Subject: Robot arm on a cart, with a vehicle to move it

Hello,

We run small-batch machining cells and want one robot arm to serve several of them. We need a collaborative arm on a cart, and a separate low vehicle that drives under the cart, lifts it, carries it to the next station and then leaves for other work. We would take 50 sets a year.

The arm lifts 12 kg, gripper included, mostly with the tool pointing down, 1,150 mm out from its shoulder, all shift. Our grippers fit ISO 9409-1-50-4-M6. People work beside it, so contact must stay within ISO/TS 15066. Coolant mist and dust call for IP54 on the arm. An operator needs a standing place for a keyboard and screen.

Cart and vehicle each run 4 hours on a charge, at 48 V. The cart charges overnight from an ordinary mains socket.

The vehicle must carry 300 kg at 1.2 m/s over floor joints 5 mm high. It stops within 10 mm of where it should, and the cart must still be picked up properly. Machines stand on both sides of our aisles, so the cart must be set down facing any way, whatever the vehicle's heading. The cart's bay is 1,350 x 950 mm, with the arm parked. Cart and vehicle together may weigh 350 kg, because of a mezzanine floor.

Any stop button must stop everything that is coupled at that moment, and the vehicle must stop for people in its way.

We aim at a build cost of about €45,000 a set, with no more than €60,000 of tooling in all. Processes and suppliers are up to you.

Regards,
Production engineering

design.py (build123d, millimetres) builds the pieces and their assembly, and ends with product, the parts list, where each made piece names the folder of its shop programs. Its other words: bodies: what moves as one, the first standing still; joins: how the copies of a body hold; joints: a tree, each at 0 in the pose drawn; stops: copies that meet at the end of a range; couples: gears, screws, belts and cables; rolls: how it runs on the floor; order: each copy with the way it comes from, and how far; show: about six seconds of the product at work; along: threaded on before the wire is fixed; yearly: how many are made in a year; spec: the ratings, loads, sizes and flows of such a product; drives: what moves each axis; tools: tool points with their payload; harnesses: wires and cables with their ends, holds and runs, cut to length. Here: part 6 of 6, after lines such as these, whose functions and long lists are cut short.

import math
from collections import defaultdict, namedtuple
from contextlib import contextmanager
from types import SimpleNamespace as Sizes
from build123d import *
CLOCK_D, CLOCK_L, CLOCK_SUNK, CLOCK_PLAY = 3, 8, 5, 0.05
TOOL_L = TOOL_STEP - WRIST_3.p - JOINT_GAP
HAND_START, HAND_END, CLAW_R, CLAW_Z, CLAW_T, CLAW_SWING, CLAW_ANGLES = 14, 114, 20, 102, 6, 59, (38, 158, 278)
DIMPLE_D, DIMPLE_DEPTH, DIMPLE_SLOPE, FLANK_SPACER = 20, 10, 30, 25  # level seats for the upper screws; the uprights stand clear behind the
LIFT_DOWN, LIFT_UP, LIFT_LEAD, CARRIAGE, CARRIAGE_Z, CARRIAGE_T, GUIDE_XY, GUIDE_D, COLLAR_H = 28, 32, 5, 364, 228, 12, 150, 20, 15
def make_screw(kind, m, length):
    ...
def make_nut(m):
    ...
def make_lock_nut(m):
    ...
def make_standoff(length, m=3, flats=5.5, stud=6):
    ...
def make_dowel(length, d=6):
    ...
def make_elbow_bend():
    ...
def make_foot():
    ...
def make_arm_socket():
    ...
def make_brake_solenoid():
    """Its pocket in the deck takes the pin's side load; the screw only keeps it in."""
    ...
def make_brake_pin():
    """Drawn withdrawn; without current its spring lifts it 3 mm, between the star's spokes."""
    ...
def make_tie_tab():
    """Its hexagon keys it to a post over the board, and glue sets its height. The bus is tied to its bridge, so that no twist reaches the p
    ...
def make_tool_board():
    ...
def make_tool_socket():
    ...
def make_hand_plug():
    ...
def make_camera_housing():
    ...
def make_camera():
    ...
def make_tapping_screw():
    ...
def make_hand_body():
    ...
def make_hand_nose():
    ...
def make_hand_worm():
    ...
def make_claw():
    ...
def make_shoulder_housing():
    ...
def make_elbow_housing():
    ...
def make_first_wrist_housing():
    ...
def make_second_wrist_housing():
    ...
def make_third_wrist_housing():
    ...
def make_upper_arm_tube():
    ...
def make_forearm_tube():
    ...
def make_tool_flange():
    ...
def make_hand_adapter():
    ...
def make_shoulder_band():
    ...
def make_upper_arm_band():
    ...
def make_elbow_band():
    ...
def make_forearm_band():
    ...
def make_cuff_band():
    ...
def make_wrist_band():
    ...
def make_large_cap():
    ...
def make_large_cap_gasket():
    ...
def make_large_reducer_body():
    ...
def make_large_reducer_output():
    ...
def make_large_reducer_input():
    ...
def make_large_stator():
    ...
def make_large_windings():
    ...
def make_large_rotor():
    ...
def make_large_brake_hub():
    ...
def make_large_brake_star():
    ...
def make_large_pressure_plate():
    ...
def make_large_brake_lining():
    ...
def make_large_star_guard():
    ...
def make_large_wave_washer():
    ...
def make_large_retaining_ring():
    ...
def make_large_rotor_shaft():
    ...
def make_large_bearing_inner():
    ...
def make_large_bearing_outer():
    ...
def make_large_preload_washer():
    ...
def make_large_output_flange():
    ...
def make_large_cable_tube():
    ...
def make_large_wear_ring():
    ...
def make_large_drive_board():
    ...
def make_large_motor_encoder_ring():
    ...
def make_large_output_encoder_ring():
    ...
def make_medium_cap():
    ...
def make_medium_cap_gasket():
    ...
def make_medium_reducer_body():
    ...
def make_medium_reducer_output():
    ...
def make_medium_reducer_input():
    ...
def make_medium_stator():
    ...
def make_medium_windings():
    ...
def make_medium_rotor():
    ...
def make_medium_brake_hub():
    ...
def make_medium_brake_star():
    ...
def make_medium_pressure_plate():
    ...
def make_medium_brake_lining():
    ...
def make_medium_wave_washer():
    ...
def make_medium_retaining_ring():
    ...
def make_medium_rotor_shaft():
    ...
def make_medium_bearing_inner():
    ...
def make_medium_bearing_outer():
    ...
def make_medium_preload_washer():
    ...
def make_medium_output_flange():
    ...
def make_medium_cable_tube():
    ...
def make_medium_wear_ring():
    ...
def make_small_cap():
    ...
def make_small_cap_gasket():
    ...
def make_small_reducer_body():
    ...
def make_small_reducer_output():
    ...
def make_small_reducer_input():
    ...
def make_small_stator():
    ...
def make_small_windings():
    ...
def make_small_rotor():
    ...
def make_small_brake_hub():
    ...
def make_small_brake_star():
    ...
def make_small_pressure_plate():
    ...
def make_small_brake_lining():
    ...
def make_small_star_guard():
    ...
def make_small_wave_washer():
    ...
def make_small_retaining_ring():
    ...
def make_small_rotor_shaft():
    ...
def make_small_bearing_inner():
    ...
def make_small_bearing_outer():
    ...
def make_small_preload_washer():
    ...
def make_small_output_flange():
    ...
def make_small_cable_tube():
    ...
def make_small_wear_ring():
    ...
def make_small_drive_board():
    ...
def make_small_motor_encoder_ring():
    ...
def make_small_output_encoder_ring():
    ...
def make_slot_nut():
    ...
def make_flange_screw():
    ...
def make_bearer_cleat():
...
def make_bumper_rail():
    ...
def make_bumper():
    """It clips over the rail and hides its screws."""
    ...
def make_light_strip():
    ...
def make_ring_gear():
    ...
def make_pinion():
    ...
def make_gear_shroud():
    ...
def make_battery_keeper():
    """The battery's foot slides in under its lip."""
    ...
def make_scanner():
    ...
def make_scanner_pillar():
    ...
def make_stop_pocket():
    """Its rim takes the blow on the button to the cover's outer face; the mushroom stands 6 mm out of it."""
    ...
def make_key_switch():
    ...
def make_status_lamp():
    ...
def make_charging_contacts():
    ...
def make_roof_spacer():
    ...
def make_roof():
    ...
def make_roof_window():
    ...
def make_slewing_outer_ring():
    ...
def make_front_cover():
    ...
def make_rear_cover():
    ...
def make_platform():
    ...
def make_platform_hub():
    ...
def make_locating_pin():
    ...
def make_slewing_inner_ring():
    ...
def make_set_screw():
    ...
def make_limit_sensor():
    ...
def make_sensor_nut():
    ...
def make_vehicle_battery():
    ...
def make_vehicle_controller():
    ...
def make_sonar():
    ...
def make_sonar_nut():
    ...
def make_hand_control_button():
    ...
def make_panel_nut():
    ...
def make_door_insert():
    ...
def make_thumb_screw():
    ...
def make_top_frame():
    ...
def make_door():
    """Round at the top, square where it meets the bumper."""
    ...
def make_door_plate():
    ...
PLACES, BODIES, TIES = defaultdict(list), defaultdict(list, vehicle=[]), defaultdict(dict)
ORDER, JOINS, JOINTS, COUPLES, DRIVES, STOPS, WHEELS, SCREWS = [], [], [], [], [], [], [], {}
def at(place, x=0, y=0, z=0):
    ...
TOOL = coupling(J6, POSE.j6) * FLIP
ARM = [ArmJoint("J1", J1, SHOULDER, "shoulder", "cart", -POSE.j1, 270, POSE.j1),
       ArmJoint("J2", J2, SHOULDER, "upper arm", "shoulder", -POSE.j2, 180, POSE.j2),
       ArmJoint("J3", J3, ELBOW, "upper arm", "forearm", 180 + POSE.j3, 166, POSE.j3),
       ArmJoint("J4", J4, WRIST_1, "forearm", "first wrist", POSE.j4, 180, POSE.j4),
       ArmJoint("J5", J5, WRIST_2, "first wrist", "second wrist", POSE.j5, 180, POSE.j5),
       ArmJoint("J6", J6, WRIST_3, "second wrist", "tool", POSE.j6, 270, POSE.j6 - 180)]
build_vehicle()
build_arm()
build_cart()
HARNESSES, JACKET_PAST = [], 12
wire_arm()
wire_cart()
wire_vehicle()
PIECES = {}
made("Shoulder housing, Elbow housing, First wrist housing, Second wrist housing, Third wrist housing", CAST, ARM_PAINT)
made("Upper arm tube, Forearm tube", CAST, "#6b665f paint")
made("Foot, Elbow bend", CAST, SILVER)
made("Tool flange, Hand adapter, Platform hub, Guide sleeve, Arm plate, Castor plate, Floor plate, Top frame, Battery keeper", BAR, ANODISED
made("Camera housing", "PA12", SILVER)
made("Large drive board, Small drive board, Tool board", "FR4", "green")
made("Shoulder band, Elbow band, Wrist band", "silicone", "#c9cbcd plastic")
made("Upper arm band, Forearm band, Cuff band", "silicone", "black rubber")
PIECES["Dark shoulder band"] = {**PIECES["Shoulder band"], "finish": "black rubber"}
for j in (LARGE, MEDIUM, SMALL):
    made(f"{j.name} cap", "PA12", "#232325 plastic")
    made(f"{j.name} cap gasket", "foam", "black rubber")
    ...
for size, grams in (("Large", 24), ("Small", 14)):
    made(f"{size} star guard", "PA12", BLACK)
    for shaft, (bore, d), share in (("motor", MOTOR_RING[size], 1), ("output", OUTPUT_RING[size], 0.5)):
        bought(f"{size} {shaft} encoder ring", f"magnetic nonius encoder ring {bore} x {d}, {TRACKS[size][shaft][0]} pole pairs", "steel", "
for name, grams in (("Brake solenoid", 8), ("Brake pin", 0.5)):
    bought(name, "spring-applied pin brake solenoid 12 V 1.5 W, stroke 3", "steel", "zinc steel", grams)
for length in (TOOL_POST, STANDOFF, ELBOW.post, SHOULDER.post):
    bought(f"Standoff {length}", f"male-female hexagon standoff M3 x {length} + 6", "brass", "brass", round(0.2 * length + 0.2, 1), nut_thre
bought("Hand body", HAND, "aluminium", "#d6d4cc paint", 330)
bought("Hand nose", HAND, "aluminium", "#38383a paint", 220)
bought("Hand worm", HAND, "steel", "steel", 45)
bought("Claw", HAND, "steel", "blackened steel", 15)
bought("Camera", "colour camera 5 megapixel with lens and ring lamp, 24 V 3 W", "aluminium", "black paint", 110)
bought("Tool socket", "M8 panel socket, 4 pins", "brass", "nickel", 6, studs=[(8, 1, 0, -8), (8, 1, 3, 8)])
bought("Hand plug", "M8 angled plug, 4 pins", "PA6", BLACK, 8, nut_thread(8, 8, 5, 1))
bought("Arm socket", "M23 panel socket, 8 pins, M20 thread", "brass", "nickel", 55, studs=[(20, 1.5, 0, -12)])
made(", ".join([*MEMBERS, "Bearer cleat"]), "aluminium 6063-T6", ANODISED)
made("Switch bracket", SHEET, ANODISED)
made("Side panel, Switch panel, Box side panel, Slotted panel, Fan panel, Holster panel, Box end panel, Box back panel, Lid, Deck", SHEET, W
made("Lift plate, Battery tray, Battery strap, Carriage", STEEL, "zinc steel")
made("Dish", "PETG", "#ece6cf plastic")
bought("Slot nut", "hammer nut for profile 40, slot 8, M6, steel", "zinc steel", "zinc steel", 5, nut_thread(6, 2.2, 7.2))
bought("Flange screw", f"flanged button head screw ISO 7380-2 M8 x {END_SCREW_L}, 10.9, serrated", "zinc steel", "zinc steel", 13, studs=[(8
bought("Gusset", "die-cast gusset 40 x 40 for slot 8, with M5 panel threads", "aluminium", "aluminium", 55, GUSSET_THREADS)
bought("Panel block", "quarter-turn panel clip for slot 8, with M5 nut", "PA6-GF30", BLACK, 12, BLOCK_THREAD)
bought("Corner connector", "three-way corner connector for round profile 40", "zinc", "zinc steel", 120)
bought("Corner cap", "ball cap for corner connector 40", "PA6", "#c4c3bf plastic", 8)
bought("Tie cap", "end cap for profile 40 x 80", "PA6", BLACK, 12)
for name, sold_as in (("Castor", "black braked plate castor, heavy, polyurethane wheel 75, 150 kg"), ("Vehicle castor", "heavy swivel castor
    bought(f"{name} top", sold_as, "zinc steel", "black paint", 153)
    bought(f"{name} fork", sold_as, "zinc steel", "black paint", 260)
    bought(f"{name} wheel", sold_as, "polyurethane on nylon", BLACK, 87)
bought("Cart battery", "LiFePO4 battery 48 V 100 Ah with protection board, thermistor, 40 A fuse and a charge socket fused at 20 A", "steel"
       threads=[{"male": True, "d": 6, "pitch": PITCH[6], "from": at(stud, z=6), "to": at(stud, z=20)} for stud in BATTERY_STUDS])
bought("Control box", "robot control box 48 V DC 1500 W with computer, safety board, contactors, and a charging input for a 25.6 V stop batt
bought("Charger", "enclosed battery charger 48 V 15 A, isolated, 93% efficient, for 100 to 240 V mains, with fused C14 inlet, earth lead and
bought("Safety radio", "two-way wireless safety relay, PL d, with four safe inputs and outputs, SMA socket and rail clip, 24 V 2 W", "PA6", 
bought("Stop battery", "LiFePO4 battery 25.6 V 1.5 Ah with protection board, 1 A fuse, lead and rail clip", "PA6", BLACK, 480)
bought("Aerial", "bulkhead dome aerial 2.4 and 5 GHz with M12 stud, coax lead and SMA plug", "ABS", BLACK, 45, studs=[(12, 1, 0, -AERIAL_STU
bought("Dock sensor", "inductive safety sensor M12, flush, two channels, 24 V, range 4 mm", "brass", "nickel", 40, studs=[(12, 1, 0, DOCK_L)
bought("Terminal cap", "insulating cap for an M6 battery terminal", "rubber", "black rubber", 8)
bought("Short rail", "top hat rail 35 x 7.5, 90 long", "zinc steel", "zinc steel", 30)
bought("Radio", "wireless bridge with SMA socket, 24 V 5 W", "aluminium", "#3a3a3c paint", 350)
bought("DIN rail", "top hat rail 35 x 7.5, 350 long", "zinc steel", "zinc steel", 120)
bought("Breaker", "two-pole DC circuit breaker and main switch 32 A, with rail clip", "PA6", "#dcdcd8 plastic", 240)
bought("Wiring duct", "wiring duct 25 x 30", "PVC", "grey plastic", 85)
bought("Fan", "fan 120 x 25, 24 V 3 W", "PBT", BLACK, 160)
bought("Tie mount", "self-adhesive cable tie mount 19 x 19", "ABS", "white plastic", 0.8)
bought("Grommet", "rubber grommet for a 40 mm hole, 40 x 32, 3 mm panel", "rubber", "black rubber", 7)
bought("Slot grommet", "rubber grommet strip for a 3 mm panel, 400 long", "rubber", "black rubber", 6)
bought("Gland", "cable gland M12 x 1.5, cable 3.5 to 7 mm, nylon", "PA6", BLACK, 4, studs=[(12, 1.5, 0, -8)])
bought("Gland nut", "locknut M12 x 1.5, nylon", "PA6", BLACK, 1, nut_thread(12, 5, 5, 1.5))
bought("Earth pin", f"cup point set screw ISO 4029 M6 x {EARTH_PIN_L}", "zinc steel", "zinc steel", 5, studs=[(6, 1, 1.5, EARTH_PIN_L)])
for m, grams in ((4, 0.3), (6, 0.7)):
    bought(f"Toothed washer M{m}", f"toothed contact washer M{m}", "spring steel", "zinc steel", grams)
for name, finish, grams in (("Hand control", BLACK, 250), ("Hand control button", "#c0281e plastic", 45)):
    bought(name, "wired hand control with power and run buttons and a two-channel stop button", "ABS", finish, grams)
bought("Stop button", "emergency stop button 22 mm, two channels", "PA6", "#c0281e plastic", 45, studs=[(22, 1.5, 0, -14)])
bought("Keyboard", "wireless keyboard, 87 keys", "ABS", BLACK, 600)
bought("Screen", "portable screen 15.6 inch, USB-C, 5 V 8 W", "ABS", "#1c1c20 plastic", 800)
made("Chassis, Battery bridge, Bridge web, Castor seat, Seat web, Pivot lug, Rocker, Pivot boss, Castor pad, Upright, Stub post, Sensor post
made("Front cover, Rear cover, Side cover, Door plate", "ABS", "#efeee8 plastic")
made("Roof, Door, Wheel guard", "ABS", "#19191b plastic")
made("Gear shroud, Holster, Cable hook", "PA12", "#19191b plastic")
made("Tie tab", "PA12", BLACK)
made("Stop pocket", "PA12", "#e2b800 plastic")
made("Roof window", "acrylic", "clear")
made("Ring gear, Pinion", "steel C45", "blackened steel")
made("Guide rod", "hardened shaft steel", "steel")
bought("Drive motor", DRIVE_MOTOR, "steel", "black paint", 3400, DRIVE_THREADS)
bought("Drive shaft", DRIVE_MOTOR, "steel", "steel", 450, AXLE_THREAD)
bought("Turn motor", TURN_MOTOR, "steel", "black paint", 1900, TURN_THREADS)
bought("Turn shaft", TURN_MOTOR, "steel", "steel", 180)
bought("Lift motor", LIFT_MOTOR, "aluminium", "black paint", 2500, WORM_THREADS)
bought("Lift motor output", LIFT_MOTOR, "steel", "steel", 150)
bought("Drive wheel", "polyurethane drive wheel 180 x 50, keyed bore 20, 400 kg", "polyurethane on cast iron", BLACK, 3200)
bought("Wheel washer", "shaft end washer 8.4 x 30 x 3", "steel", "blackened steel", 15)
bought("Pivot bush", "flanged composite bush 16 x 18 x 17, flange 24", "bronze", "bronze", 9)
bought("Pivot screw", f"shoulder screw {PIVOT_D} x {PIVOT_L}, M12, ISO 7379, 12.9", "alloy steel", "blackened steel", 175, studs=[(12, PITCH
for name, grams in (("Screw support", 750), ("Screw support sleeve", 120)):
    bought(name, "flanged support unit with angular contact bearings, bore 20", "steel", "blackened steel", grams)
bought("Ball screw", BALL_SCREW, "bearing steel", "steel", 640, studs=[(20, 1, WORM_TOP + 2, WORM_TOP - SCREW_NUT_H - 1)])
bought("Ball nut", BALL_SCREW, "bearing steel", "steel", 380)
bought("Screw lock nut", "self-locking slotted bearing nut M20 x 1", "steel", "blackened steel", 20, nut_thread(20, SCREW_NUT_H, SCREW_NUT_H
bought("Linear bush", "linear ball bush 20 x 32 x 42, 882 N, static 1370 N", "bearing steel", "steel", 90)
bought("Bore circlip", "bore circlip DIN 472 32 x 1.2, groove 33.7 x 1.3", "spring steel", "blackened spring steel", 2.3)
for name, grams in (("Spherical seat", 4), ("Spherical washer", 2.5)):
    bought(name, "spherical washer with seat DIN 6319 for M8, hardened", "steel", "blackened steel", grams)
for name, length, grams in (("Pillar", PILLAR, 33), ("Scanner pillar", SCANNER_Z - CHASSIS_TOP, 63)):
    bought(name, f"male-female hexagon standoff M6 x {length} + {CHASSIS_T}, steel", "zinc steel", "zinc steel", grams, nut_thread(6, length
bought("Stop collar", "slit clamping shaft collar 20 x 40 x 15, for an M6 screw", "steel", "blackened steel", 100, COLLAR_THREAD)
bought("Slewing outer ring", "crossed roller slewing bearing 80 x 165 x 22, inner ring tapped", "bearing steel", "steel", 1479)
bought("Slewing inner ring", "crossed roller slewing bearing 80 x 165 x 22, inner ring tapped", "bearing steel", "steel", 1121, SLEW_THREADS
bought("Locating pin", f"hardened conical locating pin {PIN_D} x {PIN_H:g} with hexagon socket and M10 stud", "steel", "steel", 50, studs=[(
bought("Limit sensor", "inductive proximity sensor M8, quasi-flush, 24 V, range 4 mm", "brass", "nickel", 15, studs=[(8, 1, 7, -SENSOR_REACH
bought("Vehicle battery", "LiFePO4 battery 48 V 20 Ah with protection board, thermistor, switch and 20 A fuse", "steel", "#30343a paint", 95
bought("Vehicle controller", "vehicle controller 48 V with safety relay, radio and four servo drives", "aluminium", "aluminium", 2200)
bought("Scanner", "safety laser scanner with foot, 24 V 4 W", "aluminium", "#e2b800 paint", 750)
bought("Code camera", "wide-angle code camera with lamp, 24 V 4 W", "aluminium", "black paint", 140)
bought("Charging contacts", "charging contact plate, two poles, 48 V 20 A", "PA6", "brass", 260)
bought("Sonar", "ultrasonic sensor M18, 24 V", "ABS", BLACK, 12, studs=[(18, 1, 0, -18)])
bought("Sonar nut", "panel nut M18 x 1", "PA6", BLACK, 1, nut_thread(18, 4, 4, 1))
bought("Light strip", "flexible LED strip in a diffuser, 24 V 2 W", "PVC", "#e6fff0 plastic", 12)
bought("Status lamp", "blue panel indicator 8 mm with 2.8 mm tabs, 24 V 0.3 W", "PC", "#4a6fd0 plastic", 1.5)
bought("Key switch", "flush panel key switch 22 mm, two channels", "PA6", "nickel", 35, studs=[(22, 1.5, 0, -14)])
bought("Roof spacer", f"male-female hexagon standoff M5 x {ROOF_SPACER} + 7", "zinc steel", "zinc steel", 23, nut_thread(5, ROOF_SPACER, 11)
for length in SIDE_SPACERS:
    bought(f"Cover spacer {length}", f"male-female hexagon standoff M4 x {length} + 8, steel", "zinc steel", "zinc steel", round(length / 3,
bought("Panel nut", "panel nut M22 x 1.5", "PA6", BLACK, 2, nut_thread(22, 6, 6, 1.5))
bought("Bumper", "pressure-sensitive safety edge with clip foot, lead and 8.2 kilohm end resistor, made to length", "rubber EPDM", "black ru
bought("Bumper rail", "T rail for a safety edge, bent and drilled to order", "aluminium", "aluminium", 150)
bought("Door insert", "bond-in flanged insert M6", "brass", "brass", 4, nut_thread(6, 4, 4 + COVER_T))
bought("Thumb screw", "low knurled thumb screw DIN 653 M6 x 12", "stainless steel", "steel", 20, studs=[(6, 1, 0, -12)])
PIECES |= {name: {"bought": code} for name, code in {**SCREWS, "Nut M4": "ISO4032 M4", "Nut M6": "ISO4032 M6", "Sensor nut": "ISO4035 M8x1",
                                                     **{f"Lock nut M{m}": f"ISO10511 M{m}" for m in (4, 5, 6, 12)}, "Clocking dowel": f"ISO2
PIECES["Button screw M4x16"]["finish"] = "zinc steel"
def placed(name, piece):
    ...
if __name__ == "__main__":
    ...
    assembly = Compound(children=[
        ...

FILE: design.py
        *placed("Slewing outer ring", make_slewing_outer_ring()),  # Slewing outer ring
        *placed("Slewing inner ring", make_slewing_inner_ring()),  # Slewing inner ring
        *placed("Cap screw M5x25", make_screw("Cap", 5, 25)),  # Cap screw M5x25
        *placed("Pinion", make_pinion()),  # Pinion
        *placed("Set screw", make_set_screw()),  # Set screw
        *placed("Ring gear", make_ring_gear()),  # Ring gear
        *placed("Platform hub", make_platform_hub()),  # Platform hub
        *placed("Cap screw M5x35", make_screw("Cap", 5, 35)),  # Cap screw M5x35
        *placed("Gear shroud", make_gear_shroud()),  # Gear shroud
        *placed("Limit sensor", make_limit_sensor()),  # Limit sensor
        *placed("Sensor nut", make_sensor_nut()),  # Sensor nut
        *placed("Battery keeper", make_battery_keeper()),  # Battery keeper
        *placed("Cap screw M5x16", make_screw("Cap", 5, 16)),  # Cap screw M5x16
        *placed("Dowel 16", make_dowel(16)),  # Dowel 16
        *placed("Vehicle controller", make_vehicle_controller()),  # Vehicle controller
        *placed("Scanner pillar", make_scanner_pillar()),  # Scanner pillar
        *placed("Scanner", make_scanner()),  # Scanner
        *placed("Cap screw M6x14", make_screw("Cap", 6, 14)),  # Cap screw M6x14
        *placed("Top frame", make_top_frame()),  # Top frame
        *placed("Aerial", make_aerial()),  # Aerial
        *placed("Thin nut M12", make_thin_nut()),  # Thin nut M12
        *placed("Front cover", make_front_cover()),  # Front cover
        *placed("Light strip", make_light_strip()),  # Light strip
        *placed("Stop pocket", make_stop_pocket()),  # Stop pocket
        *placed("Key switch", make_key_switch()),  # Key switch
        *placed("Stop button", make_stop_button()),  # Stop button
        *placed("Panel nut", make_panel_nut()),  # Panel nut
        *placed("Charging contacts", make_charging_contacts()),  # Charging contacts
        *placed("Button screw M4x20", make_screw("Button", 4, 20)),  # Button screw M4x20
        *placed("Lock nut M4", make_lock_nut(4)),  # Lock nut M4
        *placed("Button screw M4x12", make_screw("Button", 4, 12)),  # Button screw M4x12
        *placed("Rear cover", make_rear_cover()),  # Rear cover
        *placed("Sonar", make_sonar()),  # Sonar
        *placed("Sonar nut", make_sonar_nut()),  # Sonar nut
        *placed("Door insert", make_door_insert()),  # Door insert
        *placed("Side cover", make_side_cover()),  # Side cover
        *placed("Wheel guard", make_wheel_guard()),  # Wheel guard
        *placed("Cover spacer 25", make_cover_spacer(FLANK_SPACER)),  # Cover spacer 25
        *placed("Cover spacer 15", make_cover_spacer(FLANK_SPACER - DIMPLE_DEPTH)),  # Cover spacer 15
        *placed("Bumper rail", make_bumper_rail()),  # Bumper rail
        *placed("Button screw M4x16", make_screw("Button", 4, 16)),  # Button screw M4x16
        *placed("Bumper", make_bumper()),  # Bumper
        *placed("Vehicle battery", make_vehicle_battery()),  # Vehicle battery
        *placed("Door", make_door()),  # Door
        *placed("Door plate", make_door_plate()),  # Door plate
        *placed("Thumb screw", make_thumb_screw()),  # Thumb screw
        *placed("Roof spacer", make_roof_spacer()),  # Roof spacer
        *placed("Roof", make_roof()),  # Roof
        *placed("Roof window", make_roof_window()),  # Roof window
        *placed("Status lamp", make_status_lamp()),  # Status lamp
        *placed("Platform", make_platform()),  # Platform
        *placed("Countersunk screw M6x20", make_screw("Countersunk", 6, 20)),  # Countersunk screw M6x20
        *placed("Locating pin", make_locating_pin()),  # Locating pin
        *placed("Shoulder housing", make_shoulder_housing()),  # Shoulder housing
        *placed("Large stator", make_large_stator()),  # Large stator
        *placed("Large windings", make_large_windings()),  # Large windings
        *placed("Large preload washer", make_large_preload_washer()),  # Large preload washer
        *placed("Large reducer body", make_large_reducer_body()),  # Large reducer body
        *placed("Large reducer output", make_large_reducer_output()),  # Large reducer output
        *placed("Large reducer input", make_large_reducer_input()),  # Large reducer input
        *placed("Large rotor shaft", make_large_rotor_shaft()),  # Large rotor shaft
        *placed("Cap screw M4x55", make_screw("Cap", 4, 55)),  # Cap screw M4x55
        *placed("Large rotor", make_large_rotor()),  # Large rotor
        *placed("Large bearing outer", make_large_bearing_outer()),  # Large bearing outer
        *placed("Large bearing inner", make_large_bearing_inner()),  # Large bearing inner
        *placed("Large wear ring", make_large_wear_ring()),  # Large wear ring
        *placed("Clocking dowel", make_dowel(CLOCK_L, CLOCK_D)),  # Clocking dowel
        *placed("Large output flange", make_large_output_flange()),  # Large output flange
        *placed("Cap screw M5x12", make_screw("Cap", 5, 12)),  # Cap screw M5x12
        *placed("Large cable tube", make_large_cable_tube()),  # Large cable tube
        *placed("Brake solenoid", make_brake_solenoid()),  # Brake solenoid
        *placed("Brake pin", make_brake_pin()),  # Brake pin
        *placed("Button screw M3x5", make_screw("Button", 3, 5)),  # Button screw M3x5
        *placed("Large brake hub", make_large_brake_hub()),  # Large brake hub
        *placed("Large brake lining", make_large_brake_lining()),  # Large brake lining
        *placed("Large brake star", make_large_brake_star()),  # Large brake star
        *placed("Large pressure plate", make_large_pressure_plate()),  # Large pressure plate
        *placed("Large wave washer", make_large_wave_washer()),  # Large wave washer
        *placed("Large retaining ring", make_large_retaining_ring()),  # Large retaining ring
        *placed("Large motor encoder ring", make_large_motor_encoder_ring()),  # Large motor encoder ring
        *placed("Large output encoder ring", make_large_output_encoder_ring()),  # Large output encoder ring
        *placed("Large star guard", make_large_star_guard()),  # Large star guard
        *placed("Standoff 15", make_standoff(15)),  # Standoff 15
        *placed("Large drive board", make_large_drive_board()),  # Large drive board
        *placed("Standoff 50", make_standoff(50)),  # Standoff 50
        *placed("Tie tab", make_tie_tab()),  # Tie tab
        *placed("Elbow housing", make_elbow_housing()),  # Elbow housing
        *placed("Medium stator", make_medium_stator()),  # Medium stator
        *placed("Medium windings", make_medium_windings()),  # Medium windings
        *placed("Medium preload washer", make_medium_preload_washer()),  # Medium preload washer
        *placed("Medium reducer body", make_medium_reducer_body()),  # Medium reducer body
        *placed("Medium reducer output", make_medium_reducer_output()),  # Medium reducer output
        *placed("Medium reducer input", make_medium_reducer_input()),  # Medium reducer input
        *placed("Medium rotor shaft", make_medium_rotor_shaft()),  # Medium rotor shaft
        *placed("Cap screw M3x50", make_screw("Cap", 3, 50)),  # Cap screw M3x50
        *placed("Medium rotor", make_medium_rotor()),  # Medium rotor
        *placed("Medium bearing outer", make_medium_bearing_outer()),  # Medium bearing outer
        *placed("Medium bearing inner", make_medium_bearing_inner()),  # Medium bearing inner
        *placed("Cap screw M4x16", make_screw("Cap", 4, 16)),  # Cap screw M4x16
        *placed("Medium wear ring", make_medium_wear_ring()),  # Medium wear ring
        *placed("Medium output flange", make_medium_output_flange()),  # Medium output flange
        *placed("Cap screw M4x10", make_screw("Cap", 4, 10)),  # Cap screw M4x10
        *placed("Medium cable tube", make_medium_cable_tube()),  # Medium cable tube
        *placed("Medium brake hub", make_medium_brake_hub()),  # Medium brake hub
        *placed("Medium brake lining", make_medium_brake_lining()),  # Medium brake lining
        *placed("Medium brake star", make_medium_brake_star()),  # Medium brake star
        *placed("Medium pressure plate", make_medium_pressure_plate()),  # Medium pressure plate
        *placed("Medium wave washer", make_medium_wave_washer()),  # Medium wave washer
        *placed("Medium retaining ring", make_medium_retaining_ring()),  # Medium retaining ring
        *placed("Standoff 30", make_standoff(30)),  # Standoff 30
        *placed("First wrist housing", make_first_wrist_housing()),  # First wrist housing
        *placed("Small stator", make_small_stator()),  # Small stator
        *placed("Small windings", make_small_windings()),  # Small windings
        *placed("Small preload washer", make_small_preload_washer()),  # Small preload washer
        *placed("Small reducer body", make_small_reducer_body()),  # Small reducer body
        *placed("Small reducer output", make_small_reducer_output()),  # Small reducer output
        *placed("Small reducer input", make_small_reducer_input()),  # Small reducer input
        *placed("Small rotor shaft", make_small_rotor_shaft()),  # Small rotor shaft
        *placed("Cap screw M2.5x35", make_screw("Cap", 2.5, 35)),  # Cap screw M2.5x35
        *placed("Small rotor", make_small_rotor()),  # Small rotor
        *placed("Small bearing outer", make_small_bearing_outer()),  # Small bearing outer
        *placed("Small bearing inner", make_small_bearing_inner()),  # Small bearing inner
        *placed("Cap screw M3x12", make_screw("Cap", 3, 12)),  # Cap screw M3x12
        *placed("Small wear ring", make_small_wear_ring()),  # Small wear ring
        *placed("Small output flange", make_small_output_flange()),  # Small output flange
        *placed("Cap screw M3x8", make_screw("Cap", 3, 8)),  # Cap screw M3x8
        *placed("Small cable tube", make_small_cable_tube()),  # Small cable tube
        *placed("Small brake hub", make_small_brake_hub()),  # Small brake hub
        *placed("Small brake lining", make_small_brake_lining()),  # Small brake lining
        *placed("Small brake star", make_small_brake_star()),  # Small brake star
        *placed("Small pressure plate", make_small_pressure_plate()),  # Small pressure plate
        *placed("Small wave washer", make_small_wave_washer()),  # Small wave washer
        *placed("Small retaining ring", make_small_retaining_ring()),  # Small retaining ring
        *placed("Cap screw M2.5x8", make_screw("Cap", 2.5, 8)),  # Cap screw M2.5x8
        *placed("Small motor encoder ring", make_small_motor_encoder_ring()),  # Small motor encoder ring
        *placed("Small output encoder ring", make_small_output_encoder_ring()),  # Small output encoder ring
        *placed("Small star guard", make_small_star_guard()),  # Small star guard
        *placed("Small drive board", make_small_drive_board()),  # Small drive board
        *placed("Second wrist housing", make_second_wrist_housing()),  # Second wrist housing
        *placed("Third wrist housing", make_third_wrist_housing()),  # Third wrist housing
        *placed("Tool flange", make_tool_flange()),  # Tool flange
        *placed("Tool socket", make_tool_socket()),  # Tool socket
        *placed("Standoff 6", make_standoff(6)),  # Standoff 6
        *placed("Tool board", make_tool_board()),  # Tool board
        *placed("Camera housing", make_camera_housing()),  # Camera housing
        *placed("Camera", make_camera()),  # Camera
        *placed("Tapping screw", make_tapping_screw()),  # Tapping screw
        *placed("Foot", make_foot()),  # Foot
        *placed("Arm socket", make_arm_socket()),  # Arm socket
        *placed("Countersunk screw M5x12", make_screw("Countersunk", 5, 12)),  # Countersunk screw M5x12
        *placed("Shoulder band", make_shoulder_band()),  # Shoulder band
        *placed("Upper arm tube", make_upper_arm_tube()),  # Upper arm tube
        *placed("Dark shoulder band", make_shoulder_band()),  # Dark shoulder band
        *placed("Countersunk screw M4x12", make_screw("Countersunk", 4, 12)),  # Countersunk screw M4x12
        *placed("Upper arm band", make_upper_arm_band()),  # Upper arm band
        *placed("Elbow bend", make_elbow_bend()),  # Elbow bend
        *placed("Elbow band", make_elbow_band()),  # Elbow band
        *placed("Forearm tube", make_forearm_tube()),  # Forearm tube
        *placed("Forearm band", make_forearm_band()),  # Forearm band
        *placed("Countersunk screw M3x10", make_screw("Countersunk", 3, 10)),  # Countersunk screw M3x10
        *placed("Cuff band", make_cuff_band()),  # Cuff band
        *placed("Wrist band", make_wrist_band()),  # Wrist band
        *placed("Large cap gasket", make_large_cap_gasket()),  # Large cap gasket
        *placed("Large cap", make_large_cap()),  # Large cap
        *placed("Medium cap gasket", make_medium_cap_gasket()),  # Medium cap gasket
        *placed("Medium cap", make_medium_cap()),  # Medium cap
        *placed("Small cap gasket", make_small_cap_gasket()),  # Small cap gasket
        *placed("Small cap", make_small_cap()),  # Small cap
        *placed("Dowel 12", make_dowel(12)),  # Dowel 12
        *placed("Hand adapter", make_hand_adapter()),  # Hand adapter
        *placed("Hand body", make_hand_body()),  # Hand body
        *placed("Hand nose", make_hand_nose()),  # Hand nose
        *placed("Hand worm", make_hand_worm()),  # Hand worm
        *placed("Claw", make_claw()),  # Claw
        *placed("Hand plug", make_hand_plug()),  # Hand plug
        *placed("Floor rail", make_floor_rail()),  # Floor rail
        *placed("Cross rail", make_cross_rail()),  # Cross rail
        *placed("Flange screw", make_flange_screw()),  # Flange screw
        *placed("Divider", make_divider()),  # Divider
        *placed("Slot nut", make_slot_nut()),  # Slot nut
        *placed("Lift plate", make_lift_plate()),  # Lift plate
        *placed("Countersunk screw M6x16", make_screw("Countersunk", 6, 16)),  # Countersunk screw M6x16
        *placed("Floor plate", make_floor_plate()),  # Floor plate
        *placed("Dock sensor", make_dock_sensor()),  # Dock sensor
        *placed("Toothed washer M4", make_toothed_washer(4)),  # Toothed washer M4
        *placed("Nut M4", make_nut(4)),  # Nut M4
        *placed("Battery tray", make_battery_tray()),  # Battery tray
        *placed("Cart battery", make_cart_battery()),  # Cart battery
        *placed("Battery strap", make_battery_strap()),  # Battery strap
        *placed("Nut M6", make_nut(6)),  # Nut M6
        *placed("Control box", make_control_box()),  # Control box
        *placed("Charger", make_charger()),  # Charger
        *placed("Radio", make_radio()),  # Radio
        *placed("Deck rail", make_deck_rail()),  # Deck rail
        *placed("Arm bearer", make_arm_bearer()),  # Arm bearer
        *placed("Box post", make_box_post()),  # Box post
        *placed("Bearer cleat", make_bearer_cleat()),  # Bearer cleat
        *placed("Short post", make_short_post()),  # Short post
        *placed("Tall post", make_tall_post()),  # Tall post
        *placed("Gusset", make_gusset()),  # Gusset
        *placed("Cap screw M6x16", make_screw("Cap", 6, 16)),  # Cap screw M6x16
        *placed("Tie", make_tie()),  # Tie
        *placed("Tie cap", make_tie_cap()),  # Tie cap
        *placed("Castor plate", make_castor_plate()),  # Castor plate
        *placed("Castor top", make_castor_top()),  # Castor top
        *placed("Castor fork", make_castor_fork()),  # Castor fork
        *placed("Castor wheel", make_castor_wheel()),  # Castor wheel
        *placed("Corner connector", make_corner_connector()),  # Corner connector
        *placed("Top side rail", make_top_side_rail()),  # Top side rail
        *placed("Top cross rail", make_top_cross_rail()),  # Top cross rail
        *placed("Corner cap", make_corner_cap()),  # Corner cap
        *placed("Earth pin", make_earth_pin()),  # Earth pin
        *placed("Toothed washer M6", make_toothed_washer(6)),  # Toothed washer M6
        *placed("Lock nut M6", make_lock_nut(6)),  # Lock nut M6
        *placed("Switch bracket", make_switch_bracket()),  # Switch bracket
        *placed("Breaker", make_breaker()),  # Breaker
        *placed("Terminal cap", make_terminal_cap()),  # Terminal cap
        *placed("Slotted panel", make_slotted_panel()),  # Slotted panel
        *placed("DIN rail", make_din_rail()),  # DIN rail
        *placed("Slot grommet", make_slot_grommet()),  # Slot grommet
        *placed("Wiring duct", make_wiring_duct()),  # Wiring duct
        *placed("Button screw M5x12", make_screw("Button", 5, 12)),  # Button screw M5x12
        *placed("Lock nut M5", make_lock_nut(5)),  # Lock nut M5
        *placed("Stop battery", make_stop_battery()),  # Stop battery
        *placed("Panel block", make_panel_block()),  # Panel block
        *placed("Fan panel", make_fan_panel()),  # Fan panel
        *placed("Fan", make_fan()),  # Fan
        *placed("Button screw M4x35", make_screw("Button", 4, 35)),  # Button screw M4x35
        *placed("Box back panel", make_box_back_panel()),  # Box back panel
        *placed("Grommet", make_grommet()),  # Grommet
        *placed("Arm plate", make_arm_plate()),  # Arm plate
        *placed("Deck", make_deck()),  # Deck
        *placed("Cap screw M10x30", make_screw("Cap", 10, 30)),  # Cap screw M10x30
        *placed("Holster panel", make_holster_panel()),  # Holster panel
        *placed("Holster", make_holster()),  # Holster
        *placed("Cable hook", make_cable_hook()),  # Cable hook
        *placed("Gland", make_gland()),  # Gland
        *placed("Gland nut", make_gland_nut()),  # Gland nut
        *placed("Hand control", make_hand_control()),  # Hand control
        *placed("Hand control button", make_hand_control_button()),  # Hand control button
        *placed("Lid", make_lid()),  # Lid
        *placed("Keyboard", make_keyboard()),  # Keyboard
        *placed("Screen", make_screen()),  # Screen
        *placed("Dish", make_dish()),  # Dish
        *placed("Box end panel", make_box_end_panel()),  # Box end panel
        *placed("Box side panel", make_box_side_panel()),  # Box side panel

        *placed("Side panel", make_side_panel()),  # Side panel
        *placed("Switch panel", make_switch_panel()),  # Switch panel
    ])

product = {
    "name": "Separable mobile manipulator",
    "yearly": 50,
    "pieces": PIECES,
    "bodies": dict(BODIES),
    "joins": JOINS,
    "joints": JOINTS,
    "stops": STOPS,
    "couples": COUPLES,
    "drives": DRIVES,
    "tools": [{"on": "Tool flange-1", "at": at(TOOL, z=TOOL_L), "payload_kg": 12}],
    "rolls": {"along": [1, 0, 0], "wheels": WHEELS},
    "harnesses": HARNESSES,
    "order": ORDER,
    "show": [{"move": {"lift": LIFT_UP}, "seconds": 1},
             {"move": {"roll": 400, "turntable": 20}, "seconds": 1.5},
             {"move": {"lift": 0}, "seconds": 0.8},
             {"move": {"lift": -LIFT_DOWN, "cart": LIFT_DOWN}, "seconds": 0.6},
             {"move": {"J1": 50, "J2": -78, "J3": 27, "J4": -51, "J6": 60}, "seconds": 1.5},
             {"move": {"grip": CLAW_SWING - 5}, "seconds": 0.8},
             {"move": {"J1": -45, "J2": -55, "J3": 30, "J4": -25, "J5": 60, "J6": -45}, "seconds": 1.5},
             {"move": {"grip": 0}, "seconds": 0.8},
             {"move": {a.name: 0 for a in ARM}, "seconds": 1.2}],
    # The mass is an estimate: 180 kg for the cart with its 33 kg arm, and 120 kg for the vehicle.
    # The arm works 4 hours or more on a charge; the vehicle is rated for 300 kg.
    "spec": {"grams": 300000, "volts": 48, "run_hours": 4, "mates": [["Tool flange-1", "PCD 50"]], "loads": [{"on": "Platform-1", "newtons": 2940}]},
}
